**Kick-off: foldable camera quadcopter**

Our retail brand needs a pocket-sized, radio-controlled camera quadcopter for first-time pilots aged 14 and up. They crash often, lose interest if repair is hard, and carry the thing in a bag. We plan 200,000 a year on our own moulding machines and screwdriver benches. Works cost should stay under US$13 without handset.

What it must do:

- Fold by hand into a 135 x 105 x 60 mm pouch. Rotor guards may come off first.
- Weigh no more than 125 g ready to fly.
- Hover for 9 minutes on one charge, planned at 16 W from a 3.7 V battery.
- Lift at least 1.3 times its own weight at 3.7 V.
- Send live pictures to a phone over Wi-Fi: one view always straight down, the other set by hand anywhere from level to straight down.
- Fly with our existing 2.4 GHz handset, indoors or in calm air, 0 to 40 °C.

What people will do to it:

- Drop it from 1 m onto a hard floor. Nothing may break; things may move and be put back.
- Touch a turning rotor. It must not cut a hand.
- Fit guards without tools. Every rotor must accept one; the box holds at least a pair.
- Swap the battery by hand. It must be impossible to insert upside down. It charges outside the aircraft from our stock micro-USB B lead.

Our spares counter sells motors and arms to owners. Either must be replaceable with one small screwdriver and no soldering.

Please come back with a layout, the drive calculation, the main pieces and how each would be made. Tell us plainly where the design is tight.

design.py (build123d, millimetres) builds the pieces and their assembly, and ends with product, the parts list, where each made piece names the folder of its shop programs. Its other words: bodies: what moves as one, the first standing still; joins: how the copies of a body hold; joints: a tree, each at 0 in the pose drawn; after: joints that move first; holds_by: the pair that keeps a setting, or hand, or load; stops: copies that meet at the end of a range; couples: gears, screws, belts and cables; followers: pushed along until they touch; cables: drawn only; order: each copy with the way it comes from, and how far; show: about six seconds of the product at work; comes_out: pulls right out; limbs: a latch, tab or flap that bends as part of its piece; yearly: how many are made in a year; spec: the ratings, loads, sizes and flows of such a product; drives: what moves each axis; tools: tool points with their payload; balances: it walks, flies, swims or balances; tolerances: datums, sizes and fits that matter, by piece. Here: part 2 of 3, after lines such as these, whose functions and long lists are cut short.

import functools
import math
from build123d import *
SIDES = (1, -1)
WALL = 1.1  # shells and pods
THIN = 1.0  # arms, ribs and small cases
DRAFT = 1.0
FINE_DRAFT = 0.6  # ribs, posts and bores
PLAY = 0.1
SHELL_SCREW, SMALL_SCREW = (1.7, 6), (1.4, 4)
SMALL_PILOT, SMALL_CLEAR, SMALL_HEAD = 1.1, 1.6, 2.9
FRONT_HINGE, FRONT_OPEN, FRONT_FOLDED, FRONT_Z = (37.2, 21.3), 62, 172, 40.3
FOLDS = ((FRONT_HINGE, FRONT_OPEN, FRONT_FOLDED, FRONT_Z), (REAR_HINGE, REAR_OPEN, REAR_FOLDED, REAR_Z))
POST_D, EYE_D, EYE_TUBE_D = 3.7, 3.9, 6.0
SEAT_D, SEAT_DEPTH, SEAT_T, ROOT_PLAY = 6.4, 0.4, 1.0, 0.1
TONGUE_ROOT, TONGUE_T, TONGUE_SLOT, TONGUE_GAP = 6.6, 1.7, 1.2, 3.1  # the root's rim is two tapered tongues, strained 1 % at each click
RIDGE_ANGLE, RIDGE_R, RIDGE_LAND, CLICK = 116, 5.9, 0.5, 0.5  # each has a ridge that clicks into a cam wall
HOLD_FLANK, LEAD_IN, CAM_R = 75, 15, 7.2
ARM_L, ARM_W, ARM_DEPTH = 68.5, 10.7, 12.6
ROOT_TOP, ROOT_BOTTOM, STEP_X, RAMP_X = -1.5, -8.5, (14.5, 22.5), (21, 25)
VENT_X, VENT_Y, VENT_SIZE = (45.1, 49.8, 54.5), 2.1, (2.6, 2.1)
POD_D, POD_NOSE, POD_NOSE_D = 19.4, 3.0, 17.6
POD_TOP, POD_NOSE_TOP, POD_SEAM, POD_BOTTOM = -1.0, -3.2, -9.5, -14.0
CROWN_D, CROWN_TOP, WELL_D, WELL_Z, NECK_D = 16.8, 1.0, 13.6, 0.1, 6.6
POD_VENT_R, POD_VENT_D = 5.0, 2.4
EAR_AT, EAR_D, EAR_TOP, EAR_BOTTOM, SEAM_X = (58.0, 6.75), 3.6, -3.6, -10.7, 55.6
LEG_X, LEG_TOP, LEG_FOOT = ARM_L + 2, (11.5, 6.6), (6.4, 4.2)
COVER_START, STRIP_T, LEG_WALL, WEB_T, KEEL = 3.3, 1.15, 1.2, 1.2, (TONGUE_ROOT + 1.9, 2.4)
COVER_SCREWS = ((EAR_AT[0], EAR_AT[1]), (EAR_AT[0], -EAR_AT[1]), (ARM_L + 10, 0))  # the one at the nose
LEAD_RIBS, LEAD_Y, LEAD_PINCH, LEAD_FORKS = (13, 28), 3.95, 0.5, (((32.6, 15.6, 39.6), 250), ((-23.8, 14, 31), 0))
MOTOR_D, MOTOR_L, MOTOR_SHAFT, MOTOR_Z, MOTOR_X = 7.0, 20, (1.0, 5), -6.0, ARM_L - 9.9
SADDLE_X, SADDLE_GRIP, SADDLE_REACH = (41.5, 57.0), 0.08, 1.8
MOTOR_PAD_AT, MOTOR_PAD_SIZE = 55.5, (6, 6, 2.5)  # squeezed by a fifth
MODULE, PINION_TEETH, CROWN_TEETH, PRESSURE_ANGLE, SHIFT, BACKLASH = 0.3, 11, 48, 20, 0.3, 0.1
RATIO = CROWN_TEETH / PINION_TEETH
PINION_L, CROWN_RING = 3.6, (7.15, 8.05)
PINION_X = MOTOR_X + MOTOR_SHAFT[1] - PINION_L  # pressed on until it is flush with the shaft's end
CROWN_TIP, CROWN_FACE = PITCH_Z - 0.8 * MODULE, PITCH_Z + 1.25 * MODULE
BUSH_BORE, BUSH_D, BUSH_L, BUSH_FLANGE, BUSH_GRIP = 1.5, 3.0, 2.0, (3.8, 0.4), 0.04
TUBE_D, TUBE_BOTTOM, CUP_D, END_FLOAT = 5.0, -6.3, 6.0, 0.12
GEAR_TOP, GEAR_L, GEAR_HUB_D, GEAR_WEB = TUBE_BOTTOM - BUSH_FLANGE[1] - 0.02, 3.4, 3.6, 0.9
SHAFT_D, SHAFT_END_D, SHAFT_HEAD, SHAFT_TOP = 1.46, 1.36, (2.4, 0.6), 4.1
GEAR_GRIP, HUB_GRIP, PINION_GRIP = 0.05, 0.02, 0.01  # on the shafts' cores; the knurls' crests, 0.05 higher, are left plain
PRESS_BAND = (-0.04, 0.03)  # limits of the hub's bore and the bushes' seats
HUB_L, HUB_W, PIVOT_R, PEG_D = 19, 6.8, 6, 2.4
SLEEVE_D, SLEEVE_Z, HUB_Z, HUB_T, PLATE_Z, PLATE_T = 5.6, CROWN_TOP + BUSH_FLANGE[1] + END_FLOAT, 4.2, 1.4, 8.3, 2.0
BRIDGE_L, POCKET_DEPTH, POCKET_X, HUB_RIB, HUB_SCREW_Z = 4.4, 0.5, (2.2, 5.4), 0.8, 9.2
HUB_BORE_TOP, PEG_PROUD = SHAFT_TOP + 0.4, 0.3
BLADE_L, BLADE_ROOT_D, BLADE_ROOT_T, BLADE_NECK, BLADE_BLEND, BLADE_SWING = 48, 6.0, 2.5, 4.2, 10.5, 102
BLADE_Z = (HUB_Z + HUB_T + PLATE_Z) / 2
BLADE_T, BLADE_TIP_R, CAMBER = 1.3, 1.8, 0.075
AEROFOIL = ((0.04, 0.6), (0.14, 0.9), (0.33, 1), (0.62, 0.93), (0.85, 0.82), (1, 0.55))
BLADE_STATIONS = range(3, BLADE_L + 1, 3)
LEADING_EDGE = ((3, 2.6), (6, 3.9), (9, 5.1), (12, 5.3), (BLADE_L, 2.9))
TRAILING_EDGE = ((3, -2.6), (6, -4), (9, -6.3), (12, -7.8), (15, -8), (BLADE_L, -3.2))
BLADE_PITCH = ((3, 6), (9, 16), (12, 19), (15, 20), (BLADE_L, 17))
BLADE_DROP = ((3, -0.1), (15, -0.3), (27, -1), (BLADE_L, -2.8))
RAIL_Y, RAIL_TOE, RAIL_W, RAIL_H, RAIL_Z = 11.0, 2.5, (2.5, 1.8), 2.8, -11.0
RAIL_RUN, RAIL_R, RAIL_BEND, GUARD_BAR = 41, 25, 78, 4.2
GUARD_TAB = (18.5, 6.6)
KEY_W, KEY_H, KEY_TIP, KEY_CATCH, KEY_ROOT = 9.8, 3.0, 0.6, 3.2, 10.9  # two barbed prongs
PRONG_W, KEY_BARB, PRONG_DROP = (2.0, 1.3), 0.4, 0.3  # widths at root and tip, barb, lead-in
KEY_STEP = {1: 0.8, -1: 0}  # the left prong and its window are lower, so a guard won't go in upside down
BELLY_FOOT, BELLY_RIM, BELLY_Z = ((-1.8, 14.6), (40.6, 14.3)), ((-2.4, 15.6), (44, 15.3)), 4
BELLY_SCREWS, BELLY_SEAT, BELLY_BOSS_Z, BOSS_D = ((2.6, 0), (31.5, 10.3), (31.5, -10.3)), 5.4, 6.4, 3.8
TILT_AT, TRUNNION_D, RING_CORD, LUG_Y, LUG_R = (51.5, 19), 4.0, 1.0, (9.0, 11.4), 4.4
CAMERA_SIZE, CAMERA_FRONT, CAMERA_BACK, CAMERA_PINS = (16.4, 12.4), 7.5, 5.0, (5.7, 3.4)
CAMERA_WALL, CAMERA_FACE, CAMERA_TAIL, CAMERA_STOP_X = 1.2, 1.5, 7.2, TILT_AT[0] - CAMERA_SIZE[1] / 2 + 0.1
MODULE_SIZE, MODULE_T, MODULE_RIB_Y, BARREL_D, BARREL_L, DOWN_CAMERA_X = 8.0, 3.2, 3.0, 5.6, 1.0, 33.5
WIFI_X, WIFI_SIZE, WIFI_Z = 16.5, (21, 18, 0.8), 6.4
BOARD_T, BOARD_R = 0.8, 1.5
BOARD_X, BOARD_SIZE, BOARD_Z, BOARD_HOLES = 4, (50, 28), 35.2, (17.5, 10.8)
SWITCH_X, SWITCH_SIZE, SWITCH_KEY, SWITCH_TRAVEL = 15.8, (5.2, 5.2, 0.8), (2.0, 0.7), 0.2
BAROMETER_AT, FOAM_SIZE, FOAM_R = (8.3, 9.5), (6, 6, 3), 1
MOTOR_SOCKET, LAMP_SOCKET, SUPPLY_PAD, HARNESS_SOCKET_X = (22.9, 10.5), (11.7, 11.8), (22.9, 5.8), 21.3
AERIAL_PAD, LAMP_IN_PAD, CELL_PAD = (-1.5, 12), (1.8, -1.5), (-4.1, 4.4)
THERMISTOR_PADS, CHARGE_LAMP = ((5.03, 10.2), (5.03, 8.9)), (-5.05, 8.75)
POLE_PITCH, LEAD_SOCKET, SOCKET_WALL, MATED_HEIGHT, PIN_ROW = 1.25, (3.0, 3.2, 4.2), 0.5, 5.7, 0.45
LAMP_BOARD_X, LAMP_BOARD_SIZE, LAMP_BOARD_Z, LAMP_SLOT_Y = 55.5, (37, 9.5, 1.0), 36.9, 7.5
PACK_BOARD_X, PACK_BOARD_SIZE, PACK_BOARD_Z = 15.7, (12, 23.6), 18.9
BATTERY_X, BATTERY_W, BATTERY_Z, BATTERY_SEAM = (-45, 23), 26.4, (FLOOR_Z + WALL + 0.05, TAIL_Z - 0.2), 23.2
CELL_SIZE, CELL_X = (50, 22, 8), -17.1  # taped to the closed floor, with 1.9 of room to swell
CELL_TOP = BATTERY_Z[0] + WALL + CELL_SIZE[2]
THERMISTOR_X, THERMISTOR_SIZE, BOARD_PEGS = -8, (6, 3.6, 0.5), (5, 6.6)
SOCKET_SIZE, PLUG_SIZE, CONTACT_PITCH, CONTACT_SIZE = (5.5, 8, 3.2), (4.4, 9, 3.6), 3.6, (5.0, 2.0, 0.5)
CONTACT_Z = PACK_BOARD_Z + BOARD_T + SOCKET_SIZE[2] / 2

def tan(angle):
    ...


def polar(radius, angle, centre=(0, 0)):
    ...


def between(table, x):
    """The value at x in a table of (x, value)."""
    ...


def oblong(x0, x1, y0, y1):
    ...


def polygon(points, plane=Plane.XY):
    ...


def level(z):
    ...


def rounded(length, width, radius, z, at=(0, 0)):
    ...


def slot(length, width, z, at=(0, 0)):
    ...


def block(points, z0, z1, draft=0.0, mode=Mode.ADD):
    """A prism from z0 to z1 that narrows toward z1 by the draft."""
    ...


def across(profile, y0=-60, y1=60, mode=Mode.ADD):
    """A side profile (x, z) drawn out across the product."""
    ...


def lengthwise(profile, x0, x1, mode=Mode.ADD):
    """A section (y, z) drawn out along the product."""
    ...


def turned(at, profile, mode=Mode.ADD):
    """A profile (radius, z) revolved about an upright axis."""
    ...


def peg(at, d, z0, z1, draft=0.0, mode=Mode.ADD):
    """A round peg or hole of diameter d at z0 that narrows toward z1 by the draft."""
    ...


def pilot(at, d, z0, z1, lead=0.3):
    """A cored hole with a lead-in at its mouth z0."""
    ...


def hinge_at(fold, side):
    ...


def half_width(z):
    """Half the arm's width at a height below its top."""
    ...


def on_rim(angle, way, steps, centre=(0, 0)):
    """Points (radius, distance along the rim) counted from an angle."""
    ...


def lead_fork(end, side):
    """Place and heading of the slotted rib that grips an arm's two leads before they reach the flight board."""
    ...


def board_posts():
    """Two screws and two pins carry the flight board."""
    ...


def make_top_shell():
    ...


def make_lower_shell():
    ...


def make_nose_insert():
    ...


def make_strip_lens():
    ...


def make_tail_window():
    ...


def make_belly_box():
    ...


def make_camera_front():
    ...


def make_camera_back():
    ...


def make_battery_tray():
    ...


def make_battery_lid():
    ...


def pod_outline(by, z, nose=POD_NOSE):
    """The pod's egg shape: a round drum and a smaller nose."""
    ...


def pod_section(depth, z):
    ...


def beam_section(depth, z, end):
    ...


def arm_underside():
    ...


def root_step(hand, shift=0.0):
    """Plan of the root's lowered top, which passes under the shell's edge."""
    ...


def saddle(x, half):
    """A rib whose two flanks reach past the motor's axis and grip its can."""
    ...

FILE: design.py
def make_arm(hand):
    """hand 1 folds anticlockwise seen from above (front left, rear right); hand -1 is its mirror image."""
    centre, inner = (ARM_L, 0), half_width(ROOT_BOTTOM) - THIN
    with BuildPart() as beam:
        loft([beam_section(0, z, ARM_L) for z in (-ARM_DEPTH, 0)], ruled=True)
        fillet(beam.faces().sort_by(Axis.Z)[-1].edges(), 0.5)
        loft([polygon(root_step(hand), level(ROOT_TOP)), polygon(root_step(hand, 1.0), level(0.5))], ruled=True, mode=Mode.SUBTRACT)
    with BuildPart() as channel:
        loft([beam_section(THIN, z, ARM_L) for z in (-ARM_DEPTH - 1, -THIN)], ruled=True)
        block(root_step(hand, 1.5), ROOT_TOP - THIN, 1, mode=Mode.SUBTRACT)
        across([(MOTOR_X + 0.1, -15), (MOTOR_X, MOTOR_Z + MOTOR_D / 2), (MOTOR_X - 0.05, 1), (90, 1), (90, -15)], mode=Mode.SUBTRACT)
    with BuildPart() as nose:
        loft([pod_section(0, z) for z in (POD_SEAM, POD_NOSE_TOP)], ruled=True)
        fillet(nose.faces().sort_by(Axis.Z)[-1].edges(), 0.9)
    with BuildPart() as part:
        add(beam.part)
        add(nose.part)
        drum, lean = POD_D / 2 - 0.15, (POD_TOP - POD_SEAM) * tan(1.5)
        turned(centre, [(0, POD_SEAM), (drum, POD_SEAM), (drum - lean, POD_TOP - 0.5), (drum - lean - 0.4, POD_TOP), (CROWN_D / 2, POD_TOP), (CROWN_D / 2 - 0.1, CROWN_TOP - 0.5),
                        (CROWN_D / 2 - 0.6, CROWN_TOP), (WELL_D / 2 + 0.3, CROWN_TOP), (WELL_D / 2, WELL_Z), (NECK_D / 2, WELL_Z), (NECK_D / 2 - 0.2, CROWN_TOP), (0, CROWN_TOP)])
        for side in SIDES:
            turned((EAR_AT[0], side * EAR_AT[1]), [(0, POD_SEAM), (EAR_D / 2, POD_SEAM), (EAR_D / 2 - 0.1, EAR_TOP - 0.5), (EAR_D / 2 - 0.6, EAR_TOP), (0, EAR_TOP)])
        across([(-20, -20), *arm_underside(), (ARM_L + 30, -20)], mode=Mode.SUBTRACT)
        add(channel.part, mode=Mode.SUBTRACT)
        loft([pod_section(WALL, z) for z in (POD_SEAM, POD_NOSE_TOP - WALL)], ruled=True, mode=Mode.SUBTRACT)
        room = drum - THIN - lean
        turned(centre, [(0, POD_NOSE_TOP - 2), (room + 0.05, POD_NOSE_TOP - 2), (room, POD_TOP - WALL), (WELL_D / 2 + 0.4, POD_TOP - WALL), (WELL_D / 2 + 0.3, WELL_Z - WALL), (0, WELL_Z - WALL)], Mode.SUBTRACT)
        # Root: the eye between two tapered tongues, each with a click ridge; the slots beside them end round
        thin, thick = (half_width(ROOT_TOP - THIN) - t for t in (THIN, TONGUE_T))
        for side in SIDES:
            taper = [(0, thin + 0.5), (0, thin), (TONGUE_ROOT, thick), (KEEL[0], thick), (KEEL[0] + 3, thin + 0.5)]
            block([(x, side * y) for x, y in taper], ROOT_TOP - THIN, ROOT_BOTTOM, FINE_DRAFT)
        with BuildSketch(level(ROOT_TOP - THIN - 0.1)):
            Circle(thin)
            Polygon(*oblong(0, TONGUE_ROOT, -thin - 1, thin + 1), align=None, mode=Mode.SUBTRACT)
            for side in SIDES:
                end = (TONGUE_ROOT - TONGUE_SLOT / 2, side * (thick + (thin - thick) * TONGUE_SLOT / 2 / TONGUE_ROOT - TONGUE_SLOT / 2))
                with BuildLine():
                    outer, near = (end[0], end[1] + side * TONGUE_SLOT / 2), (end[0], end[1] - side * TONGUE_SLOT / 2)
                    Polyline(near, (0, side * (EYE_TUBE_D / 2 - 0.1)), (0, side * thin), outer)
                    ThreePointArc(outer, (TONGUE_ROOT, end[1]), near)
                make_face()
        extrude(amount=3, dir=(0, 0, 1), mode=Mode.SUBTRACT)
        block(oblong(-8, -1, -TONGUE_GAP, TONGUE_GAP), 0, ROOT_BOTTOM - 1, -FINE_DRAFT, Mode.SUBTRACT)
        peg((0, 0), EYE_TUBE_D, ROOT_TOP, ROOT_BOTTOM, FINE_DRAFT)
        turned((0, 0), [(0, ROOT_BOTTOM), (EYE_D / 2, ROOT_BOTTOM), (EYE_D / 2 + 0.07, ROOT_TOP - 0.2), (EYE_D / 2 + 0.27, ROOT_TOP), (0, ROOT_TOP)], Mode.SUBTRACT)
        for side in SIDES:
            ridge = [(RIDGE_R - 1.2, -1.2 / tan(HOLD_FLANK)), (RIDGE_R, 0), (RIDGE_R, RIDGE_LAND), (RIDGE_R - 1.2, RIDGE_LAND + 1.1)]
            block(on_rim(side * RIDGE_ANGLE, side, ridge), ROOT_BOTTOM, ROOT_TOP, FINE_DRAFT)
        # Web and cross wall that tie the eye into the arm
        block(oblong(EYE_TUBE_D / 2 - 0.5, KEEL[0], -KEEL[1] / 2, KEEL[1] / 2), ROOT_BOTTOM, ROOT_TOP - 0.5, -FINE_DRAFT)
        block(oblong(KEEL[0] - WEB_T - 0.2, KEEL[0] - 0.2, -hand * (inner + 0.4), hand * 2.3), ROOT_BOTTOM + STRIP_T, ROOT_TOP - 0.5, -FINE_DRAFT)
        block(oblong(KEEL[0] - 0.5, LEAD_RIBS[0], -WEB_T / 2, WEB_T / 2), ROOT_BOTTOM + STRIP_T, ROOT_TOP - 0.5, -FINE_DRAFT)
        # A rib that pinches the leads against one wall and one that guides them, the motor's saddles and its end stop
        for x, bottom, reach in zip(LEAD_RIBS, (ROOT_BOTTOM, -ARM_DEPTH), (LEAD_Y - LEAD_PINCH / 2, 1)):
            block(oblong(x - 0.6, x + 0.6, -hand * (inner + 0.4), hand * reach), bottom + STRIP_T, -0.5 + ROOT_TOP * (x < STEP_X[1]), -FINE_DRAFT)
        mouth, pinch = ROOT_BOTTOM + STRIP_T, LEAD_Y - LEAD_PINCH / 2
        lengthwise([(hand * (pinch - 0.9), mouth - 0.1), (hand * (pinch + 0.1), mouth - 0.1), (hand * (pinch + 0.1), mouth + 0.9)], LEAD_RIBS[0] - 1, LEAD_RIBS[0] + 1, Mode.SUBTRACT)
        for x in SADDLE_X:
            add(saddle(x, inner + 0.3))
        block(oblong(MOTOR_X - MOTOR_L - THIN, MOTOR_X - MOTOR_L - 0.05, -inner - 0.3, inner + 0.3), MOTOR_Z + 2.2, -0.5, -FINE_DRAFT)
        block(oblong(MOTOR_X - 1, MOTOR_X + 2.5, -1.1, 1.1), MOTOR_Z + 1.1, POD_SEAM - 1, -FINE_DRAFT, Mode.SUBTRACT)
        block(oblong(PINION_X - 0.4, PINION_X + 1, -2.4, 2.4), MOTOR_Z + 2.4, POD_SEAM - 1, -FINE_DRAFT, Mode.SUBTRACT)
        # Ribs over the guard's prongs, the nose screw's boss, and the tube for both bushes
        for side in SIDES:
            y = side * (KEY_W - PRONG_W[0]) / 2
            block(oblong(ARM_L + 7.9, ARM_L + 10, y - WEB_T / 2, y + WEB_T / 2), POD_SEAM, POD_NOSE_TOP - 1, -FINE_DRAFT)
        peg(COVER_SCREWS[2], 3.0, POD_SEAM, POD_NOSE_TOP - 1, -FINE_DRAFT)
        peg(centre, TUBE_D, TUBE_BOTTOM, WELL_Z - 0.5, -DRAFT)
        peg(centre, BUSH_BORE + 0.5, TUBE_BOTTOM, CROWN_TOP, -FINE_DRAFT, Mode.SUBTRACT)
        pilot(centre, BUSH_D - BUSH_GRIP, CROWN_TOP, CROWN_TOP - BUSH_L, 0.2)
        pilot(centre, BUSH_D - BUSH_GRIP, TUBE_BOTTOM, TUBE_BOTTOM + BUSH_L, 0.2)
        for at in COVER_SCREWS:
            pilot(at, SMALL_PILOT, POD_SEAM, EAR_BOTTOM + SMALL_SCREW[1] + 1, 0.2)
        # Cooling holes over the motor and in the pod's well
        with BuildSketch(level(-THIN - 0.3)):
            with Locations(*[(x, side * VENT_Y) for x in VENT_X for side in SIDES]):
                SlotOverall(*VENT_SIZE)
            with Locations(centre), PolarLocations(POD_VENT_R, 4, 45):
                SlotOverall(POD_VENT_D + 1.6, POD_VENT_D, rotation=90)
        extrude(amount=3, mode=Mode.SUBTRACT)
    return part.part


def make_arm_a():
    return make_arm(1)


def make_arm_b():
    return make_arm(-1)


def leg_section(depth, z):
    share = (z - POD_BOTTOM) / (-FRONT_Z - POD_BOTTOM)
    length, width = (a + (b - a) * share - 2 * depth for a, b in zip(LEG_TOP, LEG_FOOT))
    return rounded(length, width, 0.45 * width, z, (LEG_X, 0))


def cover_strip():
    """Side profile of the strip that closes the arm's underside."""
    lower = [(COVER_START, ROOT_BOTTOM), (RAMP_X[0], ROOT_BOTTOM), (RAMP_X[1], -ARM_DEPTH), (SEAM_X + 1, -ARM_DEPTH)]
    return lower, [(x + 0.5 * (0 < k < 3), z + STRIP_T) for k, (x, z) in enumerate(lower)]


def key_window(side):
    return oblong(ARM_L + KEY_CATCH - 1, ARM_L + 20, side * (KEY_W / 2 - PRONG_W[0] - 2 * PLAY), side * KEY_W / 2)


def make_cover(leg):
    strip, nose = half_width(ROOT_BOTTOM + THIN) - THIN - PLAY, ARM_L + POD_NOSE + POD_NOSE_D / 2
    floor = POD_BOTTOM + WALL
    with BuildPart() as part:
        loft([pod_section(0, z) for z in (POD_BOTTOM, POD_SEAM)], ruled=True)
        fillet(part.faces().sort_by(Axis.Z)[0].edges(), 1.4)
        block(oblong(SEAM_X + 0.1, ARM_L - 5, -half_width(POD_SEAM), half_width(POD_SEAM)), POD_SEAM, -ARM_DEPTH, DRAFT)
        for side in SIDES:
            peg((EAR_AT[0], side * EAR_AT[1]), EAR_D, POD_SEAM, EAR_BOTTOM)
        if leg:
            with BuildPart() as shank:
                loft([leg_section(0, z) for z in (-FRONT_Z, POD_BOTTOM + 0.5)], ruled=True)
                fillet(shank.faces().sort_by(Axis.Z)[0].edges(), 0.8)
            loft([leg_section(LEG_WALL, z) for z in (1.5 - FRONT_Z, floor + 0.5)], ruled=True, mode=Mode.SUBTRACT)
        loft([pod_section(WALL, z) for z in (floor, POD_SEAM)], ruled=True, mode=Mode.SUBTRACT)
        block(oblong(SEAM_X - 1, ARM_L - 6, -strip, strip), STRIP_T - ARM_DEPTH, POD_SEAM + 1, mode=Mode.SUBTRACT)
        lower, upper = cover_strip()
        across(lower + upper[::-1], -strip, strip)
        # The strip ends in two fingers, which the lower shell traps under the root
        block(oblong(0, KEEL[0] + 0.2, -KEEL[1] / 2 - 0.2, KEEL[1] / 2 + 0.2), ROOT_BOTTOM - 1, 0, mode=Mode.SUBTRACT)
        finger = strip - (TONGUE_T - THIN) - 0.2
        for side in SIDES:
            block([(x, side * y) for x, y in ((0, finger), (KEEL[0], finger), (KEEL[0] + 3, strip + 0.1), (0, strip + 0.1))], ROOT_BOTTOM - 1, 0, mode=Mode.SUBTRACT)
        # Sockets for the guard's prongs, and between them the sunk seat of the nose screw
        peg(COVER_SCREWS[2], SMALL_HEAD + 2 * WEB_T, floor - 0.3, POD_SEAM, FINE_DRAFT)
        with BuildPart(mode=Mode.SUBTRACT):
            block(oblong(ARM_L + 5, nose + 3, -4, 4), POD_BOTTOM, POD_SEAM)
            loft([pod_section(0, z) for z in (POD_BOTTOM, POD_SEAM)], ruled=True, mode=Mode.SUBTRACT)
        for side in SIDES:
            block(oblong(ARM_L + KEY_CATCH, ARM_L + 8.8, side * (KEY_W / 2 - PRONG_W[1]), side * (KEY_W / 2 + WEB_T)), floor - 0.3, POD_SEAM, FINE_DRAFT)
            block(key_window(side), POD_SEAM - KEY_H + KEY_STEP[side], POD_SEAM + 1, mode=Mode.SUBTRACT)
        extrude(slot(SMALL_HEAD + 4, SMALL_HEAD, EAR_BOTTOM, (COVER_SCREWS[2][0] + 2, 0)), -4, taper=-FINE_DRAFT, mode=Mode.SUBTRACT)
        for at in COVER_SCREWS:
            peg(at, SMALL_CLEAR, EAR_BOTTOM, POD_SEAM, mode=Mode.SUBTRACT)
    return part.part


def make_front_cover():
    return make_cover(True)


def make_rear_cover():
    return make_cover(False)


def rail_path(z):
    """A rail's side view at a height over its middle: start, knee, middle of the bend, end."""
    centre = (ARM_L + RAIL_RUN, RAIL_Z + RAIL_R)
    return [(ARM_L, RAIL_Z + z), *[polar(RAIL_R - z, angle - 90, centre) for angle in (0, RAIL_BEND / 2, RAIL_BEND)]]


def guard_bar():
    """Side profile of the bar across the rails' ends."""
    outer, inner = rail_path(0.3 - RAIL_H / 2)[3], rail_path(RAIL_H / 2 - 0.3)[3]
    outer, inner = (polar(0.3, RAIL_BEND + 180, p) for p in (outer, inner))
    return [outer, inner, polar(GUARD_BAR, RAIL_BEND + 180, inner), polar(GUARD_BAR, RAIL_BEND + 180, outer)]


def make_guard():
    low, high = RAIL_Z - RAIL_H / 2, RAIL_Z + RAIL_H / 2
    start, knee, middle, end = rail_path(0)
    with BuildPart() as part:
        for side in SIDES:
            plane = Plane((ARM_L, side * RAIL_Y, 0), x_dir=(*polar(1, -side * RAIL_TOE), 0), z_dir=(*polar(1, -side * RAIL_TOE - 90), 0))
            with BuildLine(plane) as path:
                Line((0, start[1]), (knee[0] - ARM_L, knee[1]))
                ThreePointArc(*[(x - ARM_L, z) for x, z in (knee, middle, end)])
            with BuildSketch(Plane(plane.origin + (0, 0, RAIL_Z), x_dir=-plane.z_dir, z_dir=plane.x_dir)):
                Polygon((-RAIL_W[0] / 2, -RAIL_H / 2), (RAIL_W[0] / 2, -RAIL_H / 2), (RAIL_W[1] / 2, RAIL_H / 2), (-RAIL_W[1] / 2, RAIL_H / 2), align=None)
            sweep(path=path.line)
        # The bar across the rails' ends
        half = RAIL_Y - (end[0] - ARM_L) * tan(RAIL_TOE)
        across(guard_bar(), -half, half)
        # Collar round the pod's nose and the pull tab; the prongs that click into the pod
        with BuildSketch(level(low)):
            add(pod_outline(-2.0, 0))
            Polygon(*oblong(ARM_L, ARM_L + 30, -20, 20), align=None, mode=Mode.INTERSECT)
            with Locations((ARM_L + GUARD_TAB[0] - 4, 0)):
                RectangleRounded(8, GUARD_TAB[1], 1.2)
        extrude(amount=high - low)
        extrude(pod_outline(-0.05, low - 1), RAIL_H + 2, mode=Mode.SUBTRACT)
        flank, barb = KEY_W / 2 - PLAY, KEY_W / 2 + KEY_BARB
        prong = [(KEY_ROOT + 1, flank), (KEY_CATCH, flank), (KEY_CATCH - 0.7, barb), (KEY_CATCH - 1, barb), (KEY_TIP, flank - 0.2), (KEY_TIP, flank - PRONG_W[1]),
                 (KEY_ROOT - 1, flank - PRONG_W[0]), (KEY_ROOT + 1, flank - PRONG_W[0])]
        for side in SIDES:
            block([(ARM_L + x, side * y) for x, y in prong], low + KEY_STEP[side], high)
        across([(ARM_L + KEY_TIP - 0.1, high - PRONG_DROP), (ARM_L + KEY_CATCH - 1, high), (ARM_L + KEY_TIP - 0.1, high)], -barb - 1, barb + 1, Mode.SUBTRACT)
    return part.part


# ---------------------------------------------------------------- gears and shaft


def involute(angle):
    return math.tan(angle) - angle


def pinion_half_tooth(radius):
    """Half the angle that a pinion tooth fills at this radius, in radians."""
    alpha = math.radians(PRESSURE_ANGLE)
    base = MODULE * PINION_TEETH / 2 * math.cos(alpha)
    thick = MODULE * (math.pi / 2 + 2 * SHIFT * math.tan(alpha)) - BACKLASH / 2
    return thick / (MODULE * PINION_TEETH) + involute(alpha) - involute(math.acos(min(base / radius, 1)))


def make_pinion():
    pitch = MODULE * PINION_TEETH / 2
    root, base, tip = pitch - MODULE * (1.25 - SHIFT), pitch * math.cos(math.radians(PRESSURE_ANGLE)), pitch + MODULE * (0.75 + SHIFT)
    with BuildPart() as part:
        with BuildSketch(mode=Mode.PRIVATE) as tooth:
            with BuildLine():
                flanks = [[polar(r, side * math.degrees(pinion_half_tooth(r))) for r in (root - 0.2, base, (base + tip) / 2, tip)] for side in SIDES]
                for flank in flanks:
                    Line(*flank[:2])
                    ThreePointArc(*flank[1:])
                ThreePointArc(flanks[0][-1], (tip, 0), flanks[1][-1])
                Line(flanks[0][0], flanks[1][0])
            make_face()
        with BuildSketch():
            Circle(root)
            with PolarLocations(0, PINION_TEETH):
                add(tooth.sketch)
        extrude(amount=PINION_L)
        pilot((0, 0), MOTOR_SHAFT[0] - PINION_GRIP, 0, PINION_L, 0.1)
    return part.part


def crown_tooth_section(radius):
    """A face tooth at one radius is the rack that the pinion rolls on there."""
    rolling = radius / RATIO
    slope = math.tan(math.acos(MODULE * PINION_TEETH / 2 * math.cos(math.radians(PRESSURE_ANGLE)) / rolling))
    half = math.pi * radius / CROWN_TEETH - rolling * pinion_half_tooth(rolling) - BACKLASH / 2
    flank = [(half + (z - MOTOR_Z - rolling) * slope, z) for z in (CROWN_FACE, CROWN_TIP)]
    return polygon([*flank, *[(-y, z) for y, z in flank[::-1]]], Plane.YZ.offset(radius))


def make_crown_gear():
    face, (inner, outer) = CROWN_FACE, CROWN_RING
    with BuildPart() as tooth:
        loft([crown_tooth_section(r) for r in (inner, (inner + outer) / 2, outer)])
    with BuildPart() as part:
        # A cup round the bushes' tube carries the toothed disc above the pinion
        hub, bottom, cup, floor, top, rim = GEAR_HUB_D / 2, GEAR_TOP - GEAR_L, CUP_D / 2, GEAR_TOP - 0.3, face + GEAR_WEB, outer + 0.05
        lean = (top - floor) * tan(DRAFT)
        turned((0, 0), [(0, bottom), (hub, bottom), (hub, floor - THIN), (cup + GEAR_WEB, floor - THIN), (cup + GEAR_WEB + lean, face), (rim, face), (rim, top),
                        (cup + lean, top), (cup, floor), (hub, floor), (hub, GEAR_TOP), (0, GEAR_TOP)])
        with PolarLocations(0, CROWN_TEETH):
            add(tooth.part)
        pilot((0, 0), SHAFT_D - GEAR_GRIP, bottom, GEAR_TOP, 0.15)
    return part.part


def shaft_profile():
    seat, r, end = GEAR_TOP - GEAR_L, SHAFT_D / 2, SHAFT_END_D / 2
    head, bottom = SHAFT_HEAD[0] / 2, seat - SHAFT_HEAD[1]
    return [(0, bottom), (head - 0.2, bottom), (head, bottom + 0.2), (head, seat), (r, seat), (r, SLEEVE_Z - 0.1), (end, SLEEVE_Z), (end, SHAFT_TOP - 0.3), (end - 0.17, SHAFT_TOP), (0, SHAFT_TOP)]


def make_rotor_shaft():
    """Knurled under the gear and in the hub; the knurls are drawn plain"""
    with BuildPart() as part:
        turned((0, 0), shaft_profile())
    return part.part


# ---------------------------------------------------------------- propellers


def make_hub():
    deck = HUB_Z + HUB_T
    with BuildPart() as part:
        extrude(slot(HUB_L, HUB_W, HUB_Z), HUB_T)
        peg((0, 0), SLEEVE_D, HUB_Z, SLEEVE_Z, DRAFT)
        extrude(rounded(BRIDGE_L, HUB_W, 0.3, deck), PLATE_Z - deck)
        for side in SIDES:
            pilot((side * PIVOT_R, 0), PEG_D + PLAY, deck, HUB_Z, 0.2)
        # The hub is pressed down onto a 0.15 feeler fork on the upper bush, which sets the end float; the shaft's end stays free in the bore
        pilot((0, 0), SHAFT_END_D - HUB_GRIP, SLEEVE_Z, HUB_BORE_TOP, 0.15)
        pilot((0, 0), SMALL_PILOT, PLATE_Z, HUB_BORE_TOP, 0.2)
    return part.part


def make_hub_plate():
    top = PLATE_Z + PLATE_T
    with BuildPart() as part:
        extrude(slot(HUB_L, HUB_W, PLATE_Z), PLATE_T)
        fillet(part.faces().sort_by(Axis.Z)[-1].edges(), 0.3)
        with BuildSketch(level(top - POCKET_DEPTH)):
            SlotOverall(HUB_L - 2 * THIN, HUB_W - 2 * THIN)
            Rectangle(HUB_L, HUB_RIB, mode=Mode.SUBTRACT)
            Rectangle(2 * POCKET_X[0], HUB_W, mode=Mode.SUBTRACT)
            with GridLocations(2 * POCKET_X[1], 0, 2, 1):
                Rectangle(HUB_RIB, HUB_W, mode=Mode.SUBTRACT)
        extrude(amount=1, mode=Mode.SUBTRACT)
        peg((0, 0), SMALL_HEAD, HUB_SCREW_Z, top, mode=Mode.SUBTRACT)
        peg((0, 0), SMALL_CLEAR, PLATE_Z, top, mode=Mode.SUBTRACT)
        # The blades' pegs pass right through the hub's deck
        for side in SIDES:
            end = HUB_Z - PEG_PROUD
            turned((side * PIVOT_R, 0), [(0, PLATE_Z), (PEG_D / 2, PLATE_Z), (PEG_D / 2 - 0.04, end + 0.3), (PEG_D / 2 - 0.34, end), (0, end)])
    return part.part


def on_blade(x, share, hand, lift=0.0):
    """A point (y, z) of the section at x: at this share of the chord from the nose, so far over the camber line."""
    lead, trail, pitch = (between(table, x) for table in (LEADING_EDGE, TRAILING_EDGE, BLADE_PITCH))
    y, bow = lead + (trail - lead) * share, CAMBER * (lead - trail) * (4 * share * (1 - share) - 0.5)
    return hand * y, BLADE_Z + between(BLADE_DROP, x) + y * tan(pitch) + bow + lift

def make_blade(hand):
    """hand 1 turns anticlockwise seen from above."""
    radius, half = BLADE_ROOT_D / 2, BLADE_ROOT_T / 2
    with BuildPart() as root:
        # The eye, which runs out onto the blade in a point
        with BuildSketch(level(BLADE_Z - half)):
            with BuildLine():
                ThreePointArc((0, radius), (-radius, 0), (0, -radius))
                for side in SIDES:
                    neck = Line((0, side * radius), (BLADE_NECK, side * radius))
                    TangentArc(neck @ 1, (BLADE_BLEND, 0), tangent=(1, 0))
            make_face()
        extrude(amount=BLADE_ROOT_T, dir=(0, 0, 1))
        for side in SIDES:
            across([(BLADE_NECK, BLADE_Z + side * half), (BLADE_BLEND, BLADE_Z + side * 0.4), (BLADE_BLEND, BLADE_Z + side * half)], mode=Mode.SUBTRACT)
    with BuildPart() as part:
        for x in BLADE_STATIONS:
            upper, lower = ([on_blade(x, share, hand, side * thick * BLADE_T / 2) for share, thick in AEROFOIL] for side in SIDES)
            with BuildSketch(Plane.YZ.offset(x)):
                with BuildLine():
                    Spline(*upper[::-1], on_blade(x, 0, hand), *lower)
                    Line(lower[-1], upper[-1])
                make_face()
        loft()
        # Round corners of the tip
        for (_, y), side in ((LEADING_EDGE[-1], 1), (TRAILING_EDGE[-1], -1)):
            centre = (BLADE_L - BLADE_TIP_R, hand * (y - side * (BLADE_TIP_R - 0.3)))
            with BuildSketch(level(-5)):
                Polygon(*oblong(centre[0], BLADE_L + 1, centre[1], hand * side * 10), align=None)
                with Locations(centre):
                    Circle(BLADE_TIP_R, mode=Mode.SUBTRACT)
            extrude(amount=20, dir=(0, 0, 1), mode=Mode.SUBTRACT)
        add(root.part)
        pilot((0, 0), PEG_D + 2 * PLAY, BLADE_Z + half, BLADE_Z - half, 0.2)
    return part.part


def make_blade_ccw():
    return make_blade(1)


def make_blade_cw():
    return make_blade(-1)


# ---------------------------------------------------------------- boards and foam

# The boards are drawn bare: their chips, LEDs and small sockets stand in their layouts


def make_flight_board():
    screws, pins = board_posts()
    with BuildPart() as part:
        with BuildSketch():
            RectangleRounded(*BOARD_SIZE, BOARD_R)
            with Locations(*[(x - BOARD_X, y) for x, y in screws + pins]):
                Circle(SMALL_CLEAR / 2, mode=Mode.SUBTRACT)
        extrude(amount=BOARD_T)
    return part.part


def make_lamp_board():
    with BuildPart() as part:
        extrude(rounded(*LAMP_BOARD_SIZE[:2], BOARD_R, 0), LAMP_BOARD_SIZE[2])
    return part.part


def make_protection_board():
    with BuildPart() as part:
        extrude(rounded(*PACK_BOARD_SIZE, BOARD_R, 0), BOARD_T)
    return part.part


def make_foam_pad():
    with BuildPart() as part:
        extrude(rounded(*FOAM_SIZE[:2], FOAM_R, 0), FOAM_SIZE[2])
    return part.part


def make_motor_pad():
    with BuildPart() as part:
        extrude(rounded(*MOTOR_PAD_SIZE[:2], FOAM_R, 0), MOTOR_PAD_SIZE[2])
    return part.part


# ---------------------------------------------------------------- bought parts


def make_screw(d, length):
    """Thread-forming pan head screw with a cross recess."""
    head, high = 0.95 * d, 0.8 * d
    with BuildPart() as part:
        turned((0, 0), [(0, -length), (0.1 * d, -length), (d / 2, 0.8 * d - length), (d / 2, 0), (head, 0), (head, 0.55 * high), (0.68 * head, high), (0, high)])
        with BuildSketch(level(high)):
            Rectangle(d, 0.25 * d)
            Rectangle(0.25 * d, d)
        extrude(amount=-0.6 * high, mode=Mode.SUBTRACT)
    return part.part


def make_motor():
    with BuildPart() as part:
        turned((0, 0), [(0, -MOTOR_L), (MOTOR_D / 2, -MOTOR_L), (MOTOR_D / 2, -0.3), (MOTOR_D / 2 - 0.3, 0), (0, 0)])
        peg((0, 0), MOTOR_SHAFT[0] + 0.04, 2 - MOTOR_L, 0, mode=Mode.SUBTRACT)
    return part.part


def make_motor_shaft():
    with BuildPart() as part:
        peg((0, 0), MOTOR_SHAFT[0], 2.05 - MOTOR_L, MOTOR_SHAFT[1])
    return part.part


def make_bush():
    (flange, thick), bore = BUSH_FLANGE, BUSH_BORE / 2
    with BuildPart() as part:
        turned((0, 0), [(bore, thick - BUSH_L), (BUSH_D / 2, thick - BUSH_L), (BUSH_D / 2, 0), (flange / 2, 0), (flange / 2, thick), (bore, thick)])
    return part.part


def make_friction_ring():
    with BuildPart() as part:
        Torus((TRUNNION_D + RING_CORD) / 2, RING_CORD / 2)
    return part.part


def make_camera_module():
    with BuildPart() as part:
        block(oblong(-MODULE_SIZE / 2, MODULE_SIZE / 2, -MODULE_SIZE / 2, MODULE_SIZE / 2), -MODULE_T, 0)
        turned((0, 0), [(0, 0), (BARREL_D / 2, 0), (BARREL_D / 2, BARREL_L), (2, BARREL_L), (0.9, BARREL_L - 0.6), (0, BARREL_L - 0.5)])
    return part.part


def make_wifi_board():
    length, width, thick = WIFI_SIZE
    with BuildPart() as part:
        extrude(rounded(length, width, 1, 0), thick)
        # Radio shield, two flat-cable sockets and the harness's socket
        block(oblong(-9, 0, -6, 6), thick, thick + 1.4)
        for side in SIDES:
            block(oblong(length / 2 - 3.2, length / 2 - 0.2, side * 1, side * 8), thick, thick + 1.0)
        block(oblong(1.5, 5, -3.5, 3.5), thick, thick + 2.0)
    return part.part


def make_cell():
    with BuildPart() as part:
        Box(*CELL_SIZE, align=(Align.CENTER, Align.CENTER, Align.MAX))
        fillet(part.edges().filter_by(Axis.X), 1.5)
    return part.part


def make_thermistor():
    with BuildPart() as part:
        extrude(rounded(*THERMISTOR_SIZE[:2], 1, 0), THERMISTOR_SIZE[2])
    return part.part


def contact(x, side, wide, thick):
    """Section of a blade, or of its slot."""
    y = side * CONTACT_PITCH / 2
    return polygon(oblong(y - wide / 2, y + wide / 2, -thick / 2, thick / 2), Plane.YZ.offset(x))


def make_battery_socket():
    (length, width, high), (_, wide, thick) = SOCKET_SIZE, CONTACT_SIZE
    with BuildPart() as part:
        block(oblong(-length, 0, -width / 2, width / 2), -high / 2, high / 2)
        # Each slot has a funnel
        for side in SIDES:
            loft([contact(x, side, wide + 0.6 + flare, thick + flare) for x, flare in ((0.8 - length, 0), (-0.7, 0), (0, 0.8))], ruled=True, mode=Mode.SUBTRACT)
    return part.part


def make_battery_plug():
    (length, width, high), (reach, wide, thick) = PLUG_SIZE, CONTACT_SIZE
    with BuildPart() as part:
        block(oblong(0, length, -width / 2, width / 2), -high / 2, high / 2)
        for side in SIDES:
            block(oblong(1.1, 1.4 + WALL, side * (width / 2 - 1), side * width), -high, high, mode=Mode.SUBTRACT)
            loft([contact(-reach, side, wide - 0.8, thick - 0.3), contact(0.7 - reach, side, wide, thick), contact(0, side, wide, thick)], ruled=True)
    return part.part


def plug_outline(poles, grow):
    """A small plug's section; two cut corners key it."""
    x, y = (LEAD_SOCKET[0] + (poles - 1) * POLE_PITCH) / 2 - SOCKET_WALL + grow, LEAD_SOCKET[1] / 2 - SOCKET_WALL + grow
    return [(-x, -y), (x, -y), (x, y - 0.6), (x - 0.6, y), (0.6 - x, y), (-x, y - 0.6)]


def make_lead_socket(poles):
    with BuildPart() as part:
        Box(LEAD_SOCKET[0] + (poles - 1) * POLE_PITCH, *LEAD_SOCKET[1:], align=(Align.CENTER, Align.CENTER, Align.MIN))
        block(plug_outline(poles, 0), 1.5, LEAD_SOCKET[2], mode=Mode.SUBTRACT)
    return part.part


def make_lead_plug(poles):
    with BuildPart() as part:
        block(plug_outline(poles, 0.01), 1.5, MATED_HEIGHT - 0.8)
        block(plug_outline(poles, 0.4), MATED_HEIGHT - 0.8, MATED_HEIGHT)
    return part.part


def make_motor_socket():
    return make_lead_socket(2)


def make_motor_plug():
    return make_lead_plug(2)


def make_lamp_socket():
    return make_lead_socket(3)


def make_lamp_plug():
    return make_lead_plug(3)


def make_switch():
    with BuildPart() as part:
        Box(*SWITCH_SIZE, align=(Align.CENTER, Align.CENTER, Align.MIN))
        peg((0, 0), SWITCH_KEY[0] + 0.1, 0.3, 1, mode=Mode.SUBTRACT)
    return part.part


def make_switch_key():
    with BuildPart() as part:
        peg((0, 0), SWITCH_KEY[0], 0.3 + SWITCH_TRAVEL, SWITCH_SIZE[2] + SWITCH_KEY[1])
    return part.part


# ---------------------------------------------------------------- assembly

# Name, fold, side, hand (1: folds anticlockwise, propeller turns clockwise), heading of the hub, angles of its two blades from spread
CORNERS = (
    ("front left", FOLDS[0], 1, 1, 48, (-20, 99)),
    ("front right", FOLDS[0], -1, -1, -18, (22, -93)),
    ("rear left", FOLDS[1], 1, -1, -26, (92, -48)),
    ("rear right", FOLDS[1], -1, 1, 18, (-99, 88)),
)
ARMS = [Location((*hinge_at(fold, side), fold[3]), (0, 0, side * fold[1])) for _, fold, side, *_ in CORNERS]
HUBS = [Location((arm * Pos(ARM_L, 0, 0)).position, (0, 0, corner[4])) for arm, corner in zip(ARMS, CORNERS)]
BLADES = [[hub * Rot(0, 0, 180 * k) * Pos(PIVOT_R, 0, 0) * Rot(0, 0, angle) for k, angle in enumerate(corner[5])] for hub, corner in zip(HUBS, CORNERS)]
HAND_A, HAND_B = (0, 3), (1, 2)
CAMERA = Location((TILT_AT[0], 0, TILT_AT[1]), (0, 90, 0))
HEAD_DOWN = Rot(180, 0, 0)
# The sockets hang under the flight board
MOTOR_SOCKETS = [Location((BOARD_X + end * MOTOR_SOCKET[0], side * MOTOR_SOCKET[1], BOARD_Z), (0, 0, -90 * side)) * HEAD_DOWN * Pos(0, PIN_ROW, 0) for end in SIDES for side in SIDES]
LAMP_SOCKET_AT = Location((BOARD_X + LAMP_SOCKET[0], LAMP_SOCKET[1], BOARD_Z)) * HEAD_DOWN * Pos(0, PIN_ROW, 0)

if __name__ == "__main__":
    arm_a, arm_b, front_cover, rear_cover, guard = make_arm_a(), make_arm_b(), make_front_cover(), make_rear_cover(), make_guard()
    motor, motor_shaft, pinion, crown_gear, rotor_shaft, bush = make_motor(), make_motor_shaft(), make_pinion(), make_crown_gear(), make_rotor_shaft(), make_bush()
    hub, hub_plate, blade_cw, blade_ccw = make_hub(), make_hub_plate(), make_blade_cw(), make_blade_ccw()
    shell_screw, small_screw, camera_module = make_screw(*SHELL_SCREW), make_screw(*SMALL_SCREW), make_camera_module()
    motor_pad, friction_ring, motor_socket, motor_plug = make_motor_pad(), make_friction_ring(), make_motor_socket(), make_motor_plug()
    in_motor, on_rotor = Location((MOTOR_X, 0, MOTOR_Z), (0, 90, 0)), Pos(ARM_L, 0, 0)
    assembly = Compound(children=[
        Location() * make_lower_shell(),  # Lower shell-1
        Location() * make_top_shell(),  # Top shell-1
        Location() * make_nose_insert(),  # Nose insert-1
        Location() * make_strip_lens(),  # Strip lens-1
        Location() * make_tail_window(),  # Tail window-1
        Location() * make_belly_box(),  # Belly box-1
        Location((BOARD_X, 0, BOARD_Z)) * make_flight_board(),  # Flight board-1
        Location((SWITCH_X, 0, BOARD_Z + BOARD_T)) * make_switch(),  # Power switch-1
        Location((SWITCH_X, 0, BOARD_Z + BOARD_T)) * make_switch_key(),  # Switch key-1
        Location((*BAROMETER_AT, BOARD_Z + BOARD_T)) * make_foam_pad(),  # Foam pad-1
        *[place * motor_socket for place in MOTOR_SOCKETS],  # Motor socket
        *[place * motor_plug for place in MOTOR_SOCKETS],  # Motor plug
        LAMP_SOCKET_AT * make_lamp_socket(),  # Lamp socket-1
        LAMP_SOCKET_AT * make_lamp_plug(),  # Lamp plug-1
        *[arm * Pos(MOTOR_PAD_AT, 0, STRIP_T - ARM_DEPTH) * motor_pad for arm in ARMS],  # Motor pad
        Location(Plane.YZ) * Pos(0, LAMP_BOARD_Z, LAMP_BOARD_X) * make_lamp_board(),  # Lamp board-1
        Location((BATTERY_X[1], 0, CONTACT_Z)) * make_battery_plug(),  # Battery plug-1
        Location((WIFI_X, 0, WIFI_Z)) * make_wifi_board(),  # Wi-Fi board-1
        CAMERA * make_camera_front(),  # Camera front-1
        CAMERA * make_camera_back(),  # Camera back-1
        *[CAMERA * Pos(0, side * (CAMERA_SIZE[0] / 2 + LUG_Y[0]) / 2, 0) * Rot(90, 0, 0) * friction_ring for side in SIDES],  # Friction ring
        CAMERA * Pos(0, 0, CAMERA_FRONT - CAMERA_FACE) * camera_module,  # Camera module-1
        Location((DOWN_CAMERA_X, 0, BELLY_Z + WALL)) * HEAD_DOWN * camera_module,  # Camera module-2
        Location() * make_battery_tray(),  # Battery tray-1
        Location() * make_battery_lid(),  # Battery lid-1
        Location((CELL_X, 0, CELL_TOP)) * make_cell(),  # Cell-1
        Location((THERMISTOR_X, 0, CELL_TOP)) * make_thermistor(),  # Thermistor-1
        Location((PACK_BOARD_X, 0, PACK_BOARD_Z)) * make_protection_board(),  # Protection board-1
        Location((PACK_BOARD_X + PACK_BOARD_SIZE[0] / 2, 0, CONTACT_Z)) * make_battery_socket(),  # Battery socket-1
        *[ARMS[k] * arm_a for k in HAND_A],  # Arm A
        *[ARMS[k] * arm_b for k in HAND_B],  # Arm B
        *[arm * front_cover for arm in ARMS[:2]],  # Front cover
        *[arm * rear_cover for arm in ARMS[2:]],  # Rear cover
        *[ARMS[k] * guard for k in HAND_A],  # Guard
        *[arm * in_motor * motor for arm in ARMS],  # Motor
        *[arm * in_motor * motor_shaft for arm in ARMS],  # Motor shaft
        *[arm * in_motor * Pos(0, 0, PINION_X - MOTOR_X) * pinion for arm in ARMS],  # Pinion
        *[arm * on_rotor * crown_gear for arm in ARMS],  # Crown gear
        *[arm * on_rotor * rotor_shaft for arm in ARMS],  # Rotor shaft
        *[arm * on_rotor * seat * bush for arm in ARMS for seat in (Pos(0, 0, CROWN_TOP), Pos(0, 0, TUBE_BOTTOM) * HEAD_DOWN)],  # Bush
        *[place * hub for place in HUBS],  # Hub
        *[place * hub_plate for place in HUBS],  # Hub plate
        *[place * blade_cw for k in HAND_A for place in BLADES[k]],  # Blade CW
        *[place * blade_ccw for k in HAND_B for place in BLADES[k]],  # Blade CCW
        *[arm * Pos(*at, EAR_BOTTOM) * HEAD_DOWN * small_screw for arm in ARMS for at in COVER_SCREWS],  # Cover screw
        *[place * Pos(0, 0, HUB_SCREW_Z) * small_screw for place in HUBS],  # Hub screw
        *[Location((*at, BOARD_Z)) * HEAD_DOWN * small_screw for at in board_posts()[0]],  # Board screw
        *[arm * Pos(0, 0, ROOT_BOTTOM - ROOT_PLAY - SEAT_DEPTH - SEAT_T) * HEAD_DOWN * shell_screw for arm in ARMS],  # Shell screw
        *[Location((*at, BELLY_SEAT)) * HEAD_DOWN * shell_screw for at in BELLY_SCREWS],  # Belly screw
    ])

# ---------------------------------------------------------------- product

GREY, BLACK, DARK = "#3d4f5c plastic", "#16191d plastic", "#2c3038 plastic"
UP, DOWN = [0, 0, 1], [0, 0, -1]
NAMES = [corner[0] for corner in CORNERS]
ARM_COPIES = ["Arm A-1", "Arm B-1", "Arm B-2", "Arm A-2"]
COVER_COPIES = ["Front cover-1", "Front cover-2", "Rear cover-1", "Rear cover-2"]
BLADE_COPIES = [["Blade CW-1", "Blade CW-2"], ["Blade CCW-1", "Blade CCW-2"], ["Blade CCW-3", "Blade CCW-4"], ["Blade CW-3", "Blade CW-4"]]
GUARD_COPIES = dict(zip(HAND_A, ("Guard-1", "Guard-2")))
CAMERA_TILT, BATTERY_PULL, GUARD_PULL, LATCH_LIFT, TONGUE_FLEX, PRONG_FLEX = 90, 70, 70, 3.6, 4.5, 4
MOTOR_TYPE = "coreless DC motor 7 x 20, 3.7 V 2 A, 47000 rpm, knurled shaft"
RATED_TORQUE, PEAK_TORQUE, TOP_RPM = 0.0033, 0.0053, 8000  # at the propeller: 1.3 A, 2 A, full throttle; hovering takes 0.0027 at 6500 rpm


def point(place, x=0, y=0, z=0):
    return [round(v, 3) for v in (place * Pos(x, y, z)).position]


def way(place, x=0, y=0, z=0):
    return [round(v, 5) for v in (place * Pos(x, y, z)).position - place.position]


def copies(name, *numbers):
    return [f"{name}-{n}" for n in numbers]


def made(name, material, finish, **more):
    return {name: {"folder": name.lower().replace(" ", "_"), "material": material, "finish": finish, **more}}


def bought(name, sold_as, material, finish, grams):
    return {name: {"bought": sold_as, "material": material, "finish": finish, "grams": grams}}


def press_bores(x, d, *heights):
    return {"features": [{"at": [x, 0, z], "d": d, "size": PRESS_BAND} for z in heights]}


def fold_angle(k):
    _, (_, opened, folded, _), side, *_ = CORNERS[k]
    return side * (folded - opened)


def blade_move(k, n, angle):
    """The joint value that brings a blade to this angle from spread."""
    return {f"{NAMES[k]} blade {n + 1}": angle - CORNERS[k][5][n]}


def stowed(k):
    """Hub and blades as they lie when the arm is folded; its guard is off."""
    _, fold, side, hand, heading, _ = CORNERS[k]
    turn = (side * fold[1] + hand * STOW[0] - heading + 180) % 360 - 180
    guard_off = {f"{NAMES[k]} guard": GUARD_PULL} if k in GUARD_COPIES else {}
    return {**guard_off, f"{NAMES[k]} rotor": turn, **blade_move(k, 0, hand * STOW[1]), **blade_move(k, 1, hand * STOW[2])}


STOW = (-90, -80, 98)
STOWED = {key: value for k in range(4) for key, value in stowed(k).items()}
SPREAD = {key: value for k in range(4) for n in (0, 1) for key, value in blade_move(k, n, 0).items()}
bodies, joins, joints, stops, couples, followers, limbs, drives, arm_steps, propeller_steps = {"frame": []}, [], [], [], [], [], [], [], [], []
for k, (name, fold, side, hand, _, angles) in enumerate(CORNERS):
    n, arm, cover, place = k + 1, ARM_COPIES[k], COVER_COPIES[k], ARMS[k]
    bushes, screws = copies("Bush", 2 * n - 1, 2 * n), copies("Cover screw", 3 * n - 2, 3 * n - 1, 3 * n)
    bodies[f"{name} arm"] = [arm, cover, f"Motor-{n}", f"Motor pad-{n}", *bushes, *screws]
    bodies[f"{name} armature"] = [f"Motor shaft-{n}", f"Pinion-{n}"]
    bodies[f"{name} hub"] = [f"Rotor shaft-{n}", f"Crown gear-{n}", f"Hub-{n}", f"Hub plate-{n}", f"Hub screw-{n}"]
    # The bushes' flanges lie between gear and hub, so they can't leave their seats. Pinion, gear and hub are pressed onto knurls
    joins += [[bushes[0], arm, "press"], [bushes[1], arm, "press"], [f"Pinion-{n}", f"Motor shaft-{n}", "press"], [f"Crown gear-{n}", f"Rotor shaft-{n}", "press"], [f"Hub-{n}", f"Rotor shaft-{n}", "press"]]
    # The saddles grip the can, and a self-adhesive rubber pad beside the cover's screws presses it into them with 7 N: it holds 0.015 N m
    joins += [[f"Motor-{n}", arm, "press"], [f"Motor pad-{n}", cover, "glue"]]
    # The rear arms fold first; the front legs then come to stand beside their roots
    first = {**stowed(k + 2), f"{NAMES[k + 2]} fold": fold_angle(k + 2)} if k < 2 else {}
    catcher = "Top shell-1" if k < 2 else "Lower shell-1"
    joints += [
        {"name": f"{name} fold", "type": "hinge", "on": "frame", "moves": f"{name} arm", "at": point(place), "axis": UP, "range": sorted((0, fold_angle(k))), "after": {**first, **stowed(k)},
         "holds_by": [arm, catcher], "lifted": True},
        {"name": f"{name} rotor", "type": "hinge", "on": f"{name} arm", "moves": f"{name} hub", "at": point(place, ARM_L), "axis": UP},
        {"name": f"{name} motor", "type": "hinge", "on": f"{name} arm", "moves": f"{name} armature", "at": point(place, MOTOR_X, 0, MOTOR_Z), "axis": way(place, 1)},
    ]
    stops += [{"joint": f"{name} fold", "at": 0, "between": [arm, "Lower shell-1"]}, {"joint": f"{name} fold", "at": fold_angle(k), "between": [arm, catcher]}]
    couples += [{"follows": f"{name} motor", "drive": f"{name} rotor", "ratio": RATIO, "between": [f"Pinion-{n}", f"Crown gear-{n}"]}]
    drives += [{"joint": f"{name} rotor", "by": [f"Motor-{n}", f"Motor shaft-{n}"], "rated": RATED_TORQUE, "peak": PEAK_TORQUE, "speed": 6 * TOP_RPM}]
    for s, word in zip(SIDES, ("left", "right")):
        tongue = f"{name} click {word}"
        limbs += [{"name": tongue, "of": arm, "box": [[-6, min(s * 3.05, s * 6), ROOT_BOTTOM - 0.1], [TONGUE_ROOT - 0.1, max(s * 3.05, s * 6), ROOT_TOP + 0.1]],
                   "at": point(place, TONGUE_ROOT, s * (ARM_W - THIN) / 2), "axis": [0, 0, s], "range": [0, TONGUE_FLEX]}]
        followers += [{"joint": tongue, "between": [tongue, catcher], "toward": -1}]
    for b, blade in enumerate(BLADE_COPIES[k]):
        joint, ends = f"{name} blade {b + 1}", [s * BLADE_SWING - angles[b] for s in (-1, 1)]
        bodies[joint] = [blade]
        joints += [{"name": joint, "type": "hinge", "on": f"{name} hub", "moves": joint, "at": point(BLADES[k][b], 0, 0, BLADE_Z), "axis": UP, "range": ends, "after": blade_move(k, 1 - b, 0)}]
        stops += [{"joint": joint, "at": end, "between": [blade, f"Hub-{n}"]} for end in ends]
    if k in GUARD_COPIES:
        bodies[f"{name} guard"] = [GUARD_COPIES[k]]
        joints += [{"name": f"{name} guard", "type": "slide", "on": f"{name} arm", "moves": f"{name} guard", "at": point(place, ARM_L, 0, RAIL_Z), "axis": way(place, 1), "range": [0, GUARD_PULL],
                    "comes_out": True, "holds_by": [GUARD_COPIES[k], cover]}]
        stops += [{"joint": f"{name} guard", "at": 0, "between": [GUARD_COPIES[k], cover]}]
        for s, word in zip(SIDES, ("left", "right")):
            prong, (y0, y1) = f"{name} prong {word}", sorted((s * 2, s * (KEY_W / 2 + KEY_BARB + 0.1)))
            limbs += [{"name": prong, "of": GUARD_COPIES[k], "box": [[ARM_L + KEY_TIP - 0.1, y0, POD_SEAM - KEY_H - 0.1], [ARM_L + KEY_ROOT - 1.2, y1, POD_SEAM]],
                       "at": point(place, ARM_L + KEY_ROOT - 1.1, s * (KEY_W - PRONG_W[0]) / 2), "axis": [0, 0, s], "range": [0, PRONG_FLEX]}]
            followers += [{"joint": prong, "between": [prong, cover], "toward": -1}]
    arm_steps += [{"group": f"{name} arm", "steps": [
        {"put": [arm]},
        {"put": [bushes[0]], "from": UP, "travel": 5},
        {"put": [bushes[1]], "from": DOWN, "travel": 12},
        {"group": f"{name} shaft", "steps": [{"put": [f"Rotor shaft-{n}"]}, {"put": [f"Crown gear-{n}"], "from": UP, "travel": 18}]},
        {"put": [f"@{name} shaft"], "from": DOWN, "travel": 20},
        {"put": [f"Hub-{n}"], "from": UP, "travel": 8},
        {"group": f"{name} motor", "steps": [{"put": [f"Motor-{n}", f"Motor shaft-{n}"]}, {"put": [f"Pinion-{n}"], "from": way(place, 1), "travel": 6}]},
        {"put": [f"@{name} motor"], "from": DOWN, "travel": 14},
        {"group": f"{name} cover", "steps": [{"put": [cover]}, {"put": [f"Motor pad-{n}"], "from": UP, "travel": 6}]},
        {"put": [f"@{name} cover"], "from": DOWN, "travel": 10},
        {"put": screws, "from": DOWN, "travel": 12},
    ]}]
    # The blades are dropped onto the pegs of the upturned plate
    propeller_steps += [{"group": f"{name} blades", "steps": [{"put": [f"Hub plate-{n}"]}, *[{"put": [blade], "from": DOWN, "travel": 10} for blade in BLADE_COPIES[k]]]},
                        {"put": [f"@{name} blades"], "from": UP, "travel": 10}, {"put": [f"Hub screw-{n}"], "from": UP, "travel": 8}]
    joins += [[f"Motor socket-{n}", "Flight board-1", "solder"], [f"Motor plug-{n}", f"Motor socket-{n}", "press"]]

bodies["camera"] = ["Camera front-1", "Camera back-1", "Camera module-1", "Friction ring-1", "Friction ring-2"]
bodies["battery"] = ["Battery tray-1", "Battery lid-1", "Cell-1", "Thermistor-1", "Protection board-1", "Battery socket-1"]
bodies["switch key"] = ["Switch key-1"]


def lead(d, colour, *through):
    return {"d": d, "finish": f"{colour} plastic", "through": [[body, list(at), [round(v, 4) for v in Vector(heading).normalized()]] for body, at, heading in through]}


def on_board(pad, top=True):
    return [BOARD_X + pad[0], pad[1], BOARD_Z + BOARD_T * top]


# Wiring
MOTOR_WIRE, POWER_WIRE, AERIAL_WIRE, CELL_TAB, FLAT_CABLE = 0.55, 1.3, 0.5, 0.8, 0.3
AHEAD, BACK = [1, 0, 0], [-1, 0, 0]
WIFI_TOP, WIFI_FRONT = WIFI_Z + WIFI_SIZE[2], WIFI_X + WIFI_SIZE[0] / 2
cables = []
for (name, fold, side, hand, *_), place, socket in zip(CORNERS, ARMS, MOTOR_SOCKETS):
    for k, colour in enumerate(("red", "blue") if hand > 0 else ("white", "black")):
        # Along the arm's channel and up beside the hinge's eye; the loop above it takes up the fold
        stations = ((MOTOR_X - MOTOR_L, 1.8, MOTOR_Z + 0.7 - 1.4 * k, BACK), *[(x, LEAD_Y - slack, -4.4 - k, BACK) for x, slack in ((LEAD_RIBS[1], 0.5), (LEAD_RIBS[0], 0), (KEEL[0] - 0.6, 1))],
                    (2.4 - 1.2 * k, LEAD_Y - 0.65, ROOT_TOP - THIN / 2, (-1, 0, 1)))
        in_arm = [(f"{name} arm", point(place, x, hand * y, z), way(place, *heading)) for x, y, z, heading in stations]
        end = FOLDS.index(fold)
        fork, (x, y, z) = lead_fork(end, side), point(socket, (k - 0.5) * POLE_PITCH, -PIN_ROW, MATED_HEIGHT)
        in_fork = ("frame", point(fork, 0, 0, 0.4 - 0.7 * k), way(fork, 1))
        if end == 0:
            in_body = [in_fork, ("frame", (31.4, y + side * 0.8, 35.4), DOWN), ("frame", (x + 4, y, z), DOWN), ("frame", (x + 2, y, z - 2), BACK)]
        else:
            in_body = [("frame", (-28 + 0.9 * k, side * 15.2, 25.5), (0.25, -side * 0.4, 1)), in_fork, ("frame", (x - 1, side * 14.4, z - 0.4 - 0.7 * k), (0.5, 0, -1)),
                       ("frame", (x, y + side * 1.8, z - 1.9 - 0.7 * k), (0, -side, 0))]
        cables += [lead(MOTOR_WIRE, colour, *in_arm, *in_body, ("frame", (x, y, z), UP))]
for side, colour, pad in zip(SIDES, ("red", "black"), THERMISTOR_PADS):
    cell_y, (x, y, z) = side * CELL_PAD[1], point(LAMP_SOCKET_AT, -side * POLE_PITCH, -PIN_ROW, MATED_HEIGHT)
    cables += [
        lead(CELL_TAB, colour, ("battery", (CELL_X + CELL_SIZE[0] / 2, cell_y, CELL_TOP - 0.5), AHEAD), ("battery", (PACK_BOARD_X + CELL_PAD[0], cell_y, PACK_BOARD_Z + BOARD_T), DOWN)),
        lead(FLAT_CABLE, "#b06a20", ("battery", (THERMISTOR_X + THERMISTOR_SIZE[0] / 2, side * 0.5, CELL_TOP + 0.25), AHEAD), ("battery", (12, 2 + side * 0.5, CELL_TOP + 1), (1, 0.3, 0)),
             ("battery", (18, pad[1] - 2.4, CELL_TOP + 1.2), (1, 1, 0)), ("battery", (PACK_BOARD_X + pad[0], pad[1], PACK_BOARD_Z + BOARD_T), DOWN)),
        # The supply leads and the lamps' are 65 to 70 long: they reach with the shells 50 apart, and are stowed as loops in the nose
        lead(POWER_WIRE, colour, ("frame", (BATTERY_X[1] + PLUG_SIZE[0], side * CONTACT_PITCH / 2, CONTACT_Z), AHEAD), ("frame", (35.5, side * 3, 25.5), (0.7, 0, 1)),
             ("frame", (45, side * 3.2, 33), AHEAD), ("frame", (52.5, side * 4.2, 37.5), UP), ("frame", (46.5, side * 5.6, 42.2), BACK), ("frame", (38.6, side * 6, 35.5), (-0.6, 0, -1)),
             ("frame", (31.5, side * SUPPLY_PAD[1], 30.6), BACK), ("frame", on_board((SUPPLY_PAD[0], side * SUPPLY_PAD[1]), False), UP)),
        lead(MOTOR_WIRE, colour, ("frame", (x, y, z), DOWN), ("frame", (x, y - 2.5, z - 2), (0, -1, 0)), ("frame", (x + 1, -4, z - 1), (0.2, -1, 0)), ("frame", (24, -8 - 0.4 * side, 28.6), AHEAD),
             ("frame", (39, -9 - 0.4 * side, 31.5), (1, 0, 0.4)), ("frame", (48, -12 - 0.4 * side, 34), AHEAD), ("frame", (51.5, -6, 32.4 + 0.4 * side), (0, 1, 0)),
             ("frame", (LAMP_BOARD_X, side * LAMP_IN_PAD[0], LAMP_BOARD_Z + LAMP_IN_PAD[1]), AHEAD)),
    ]
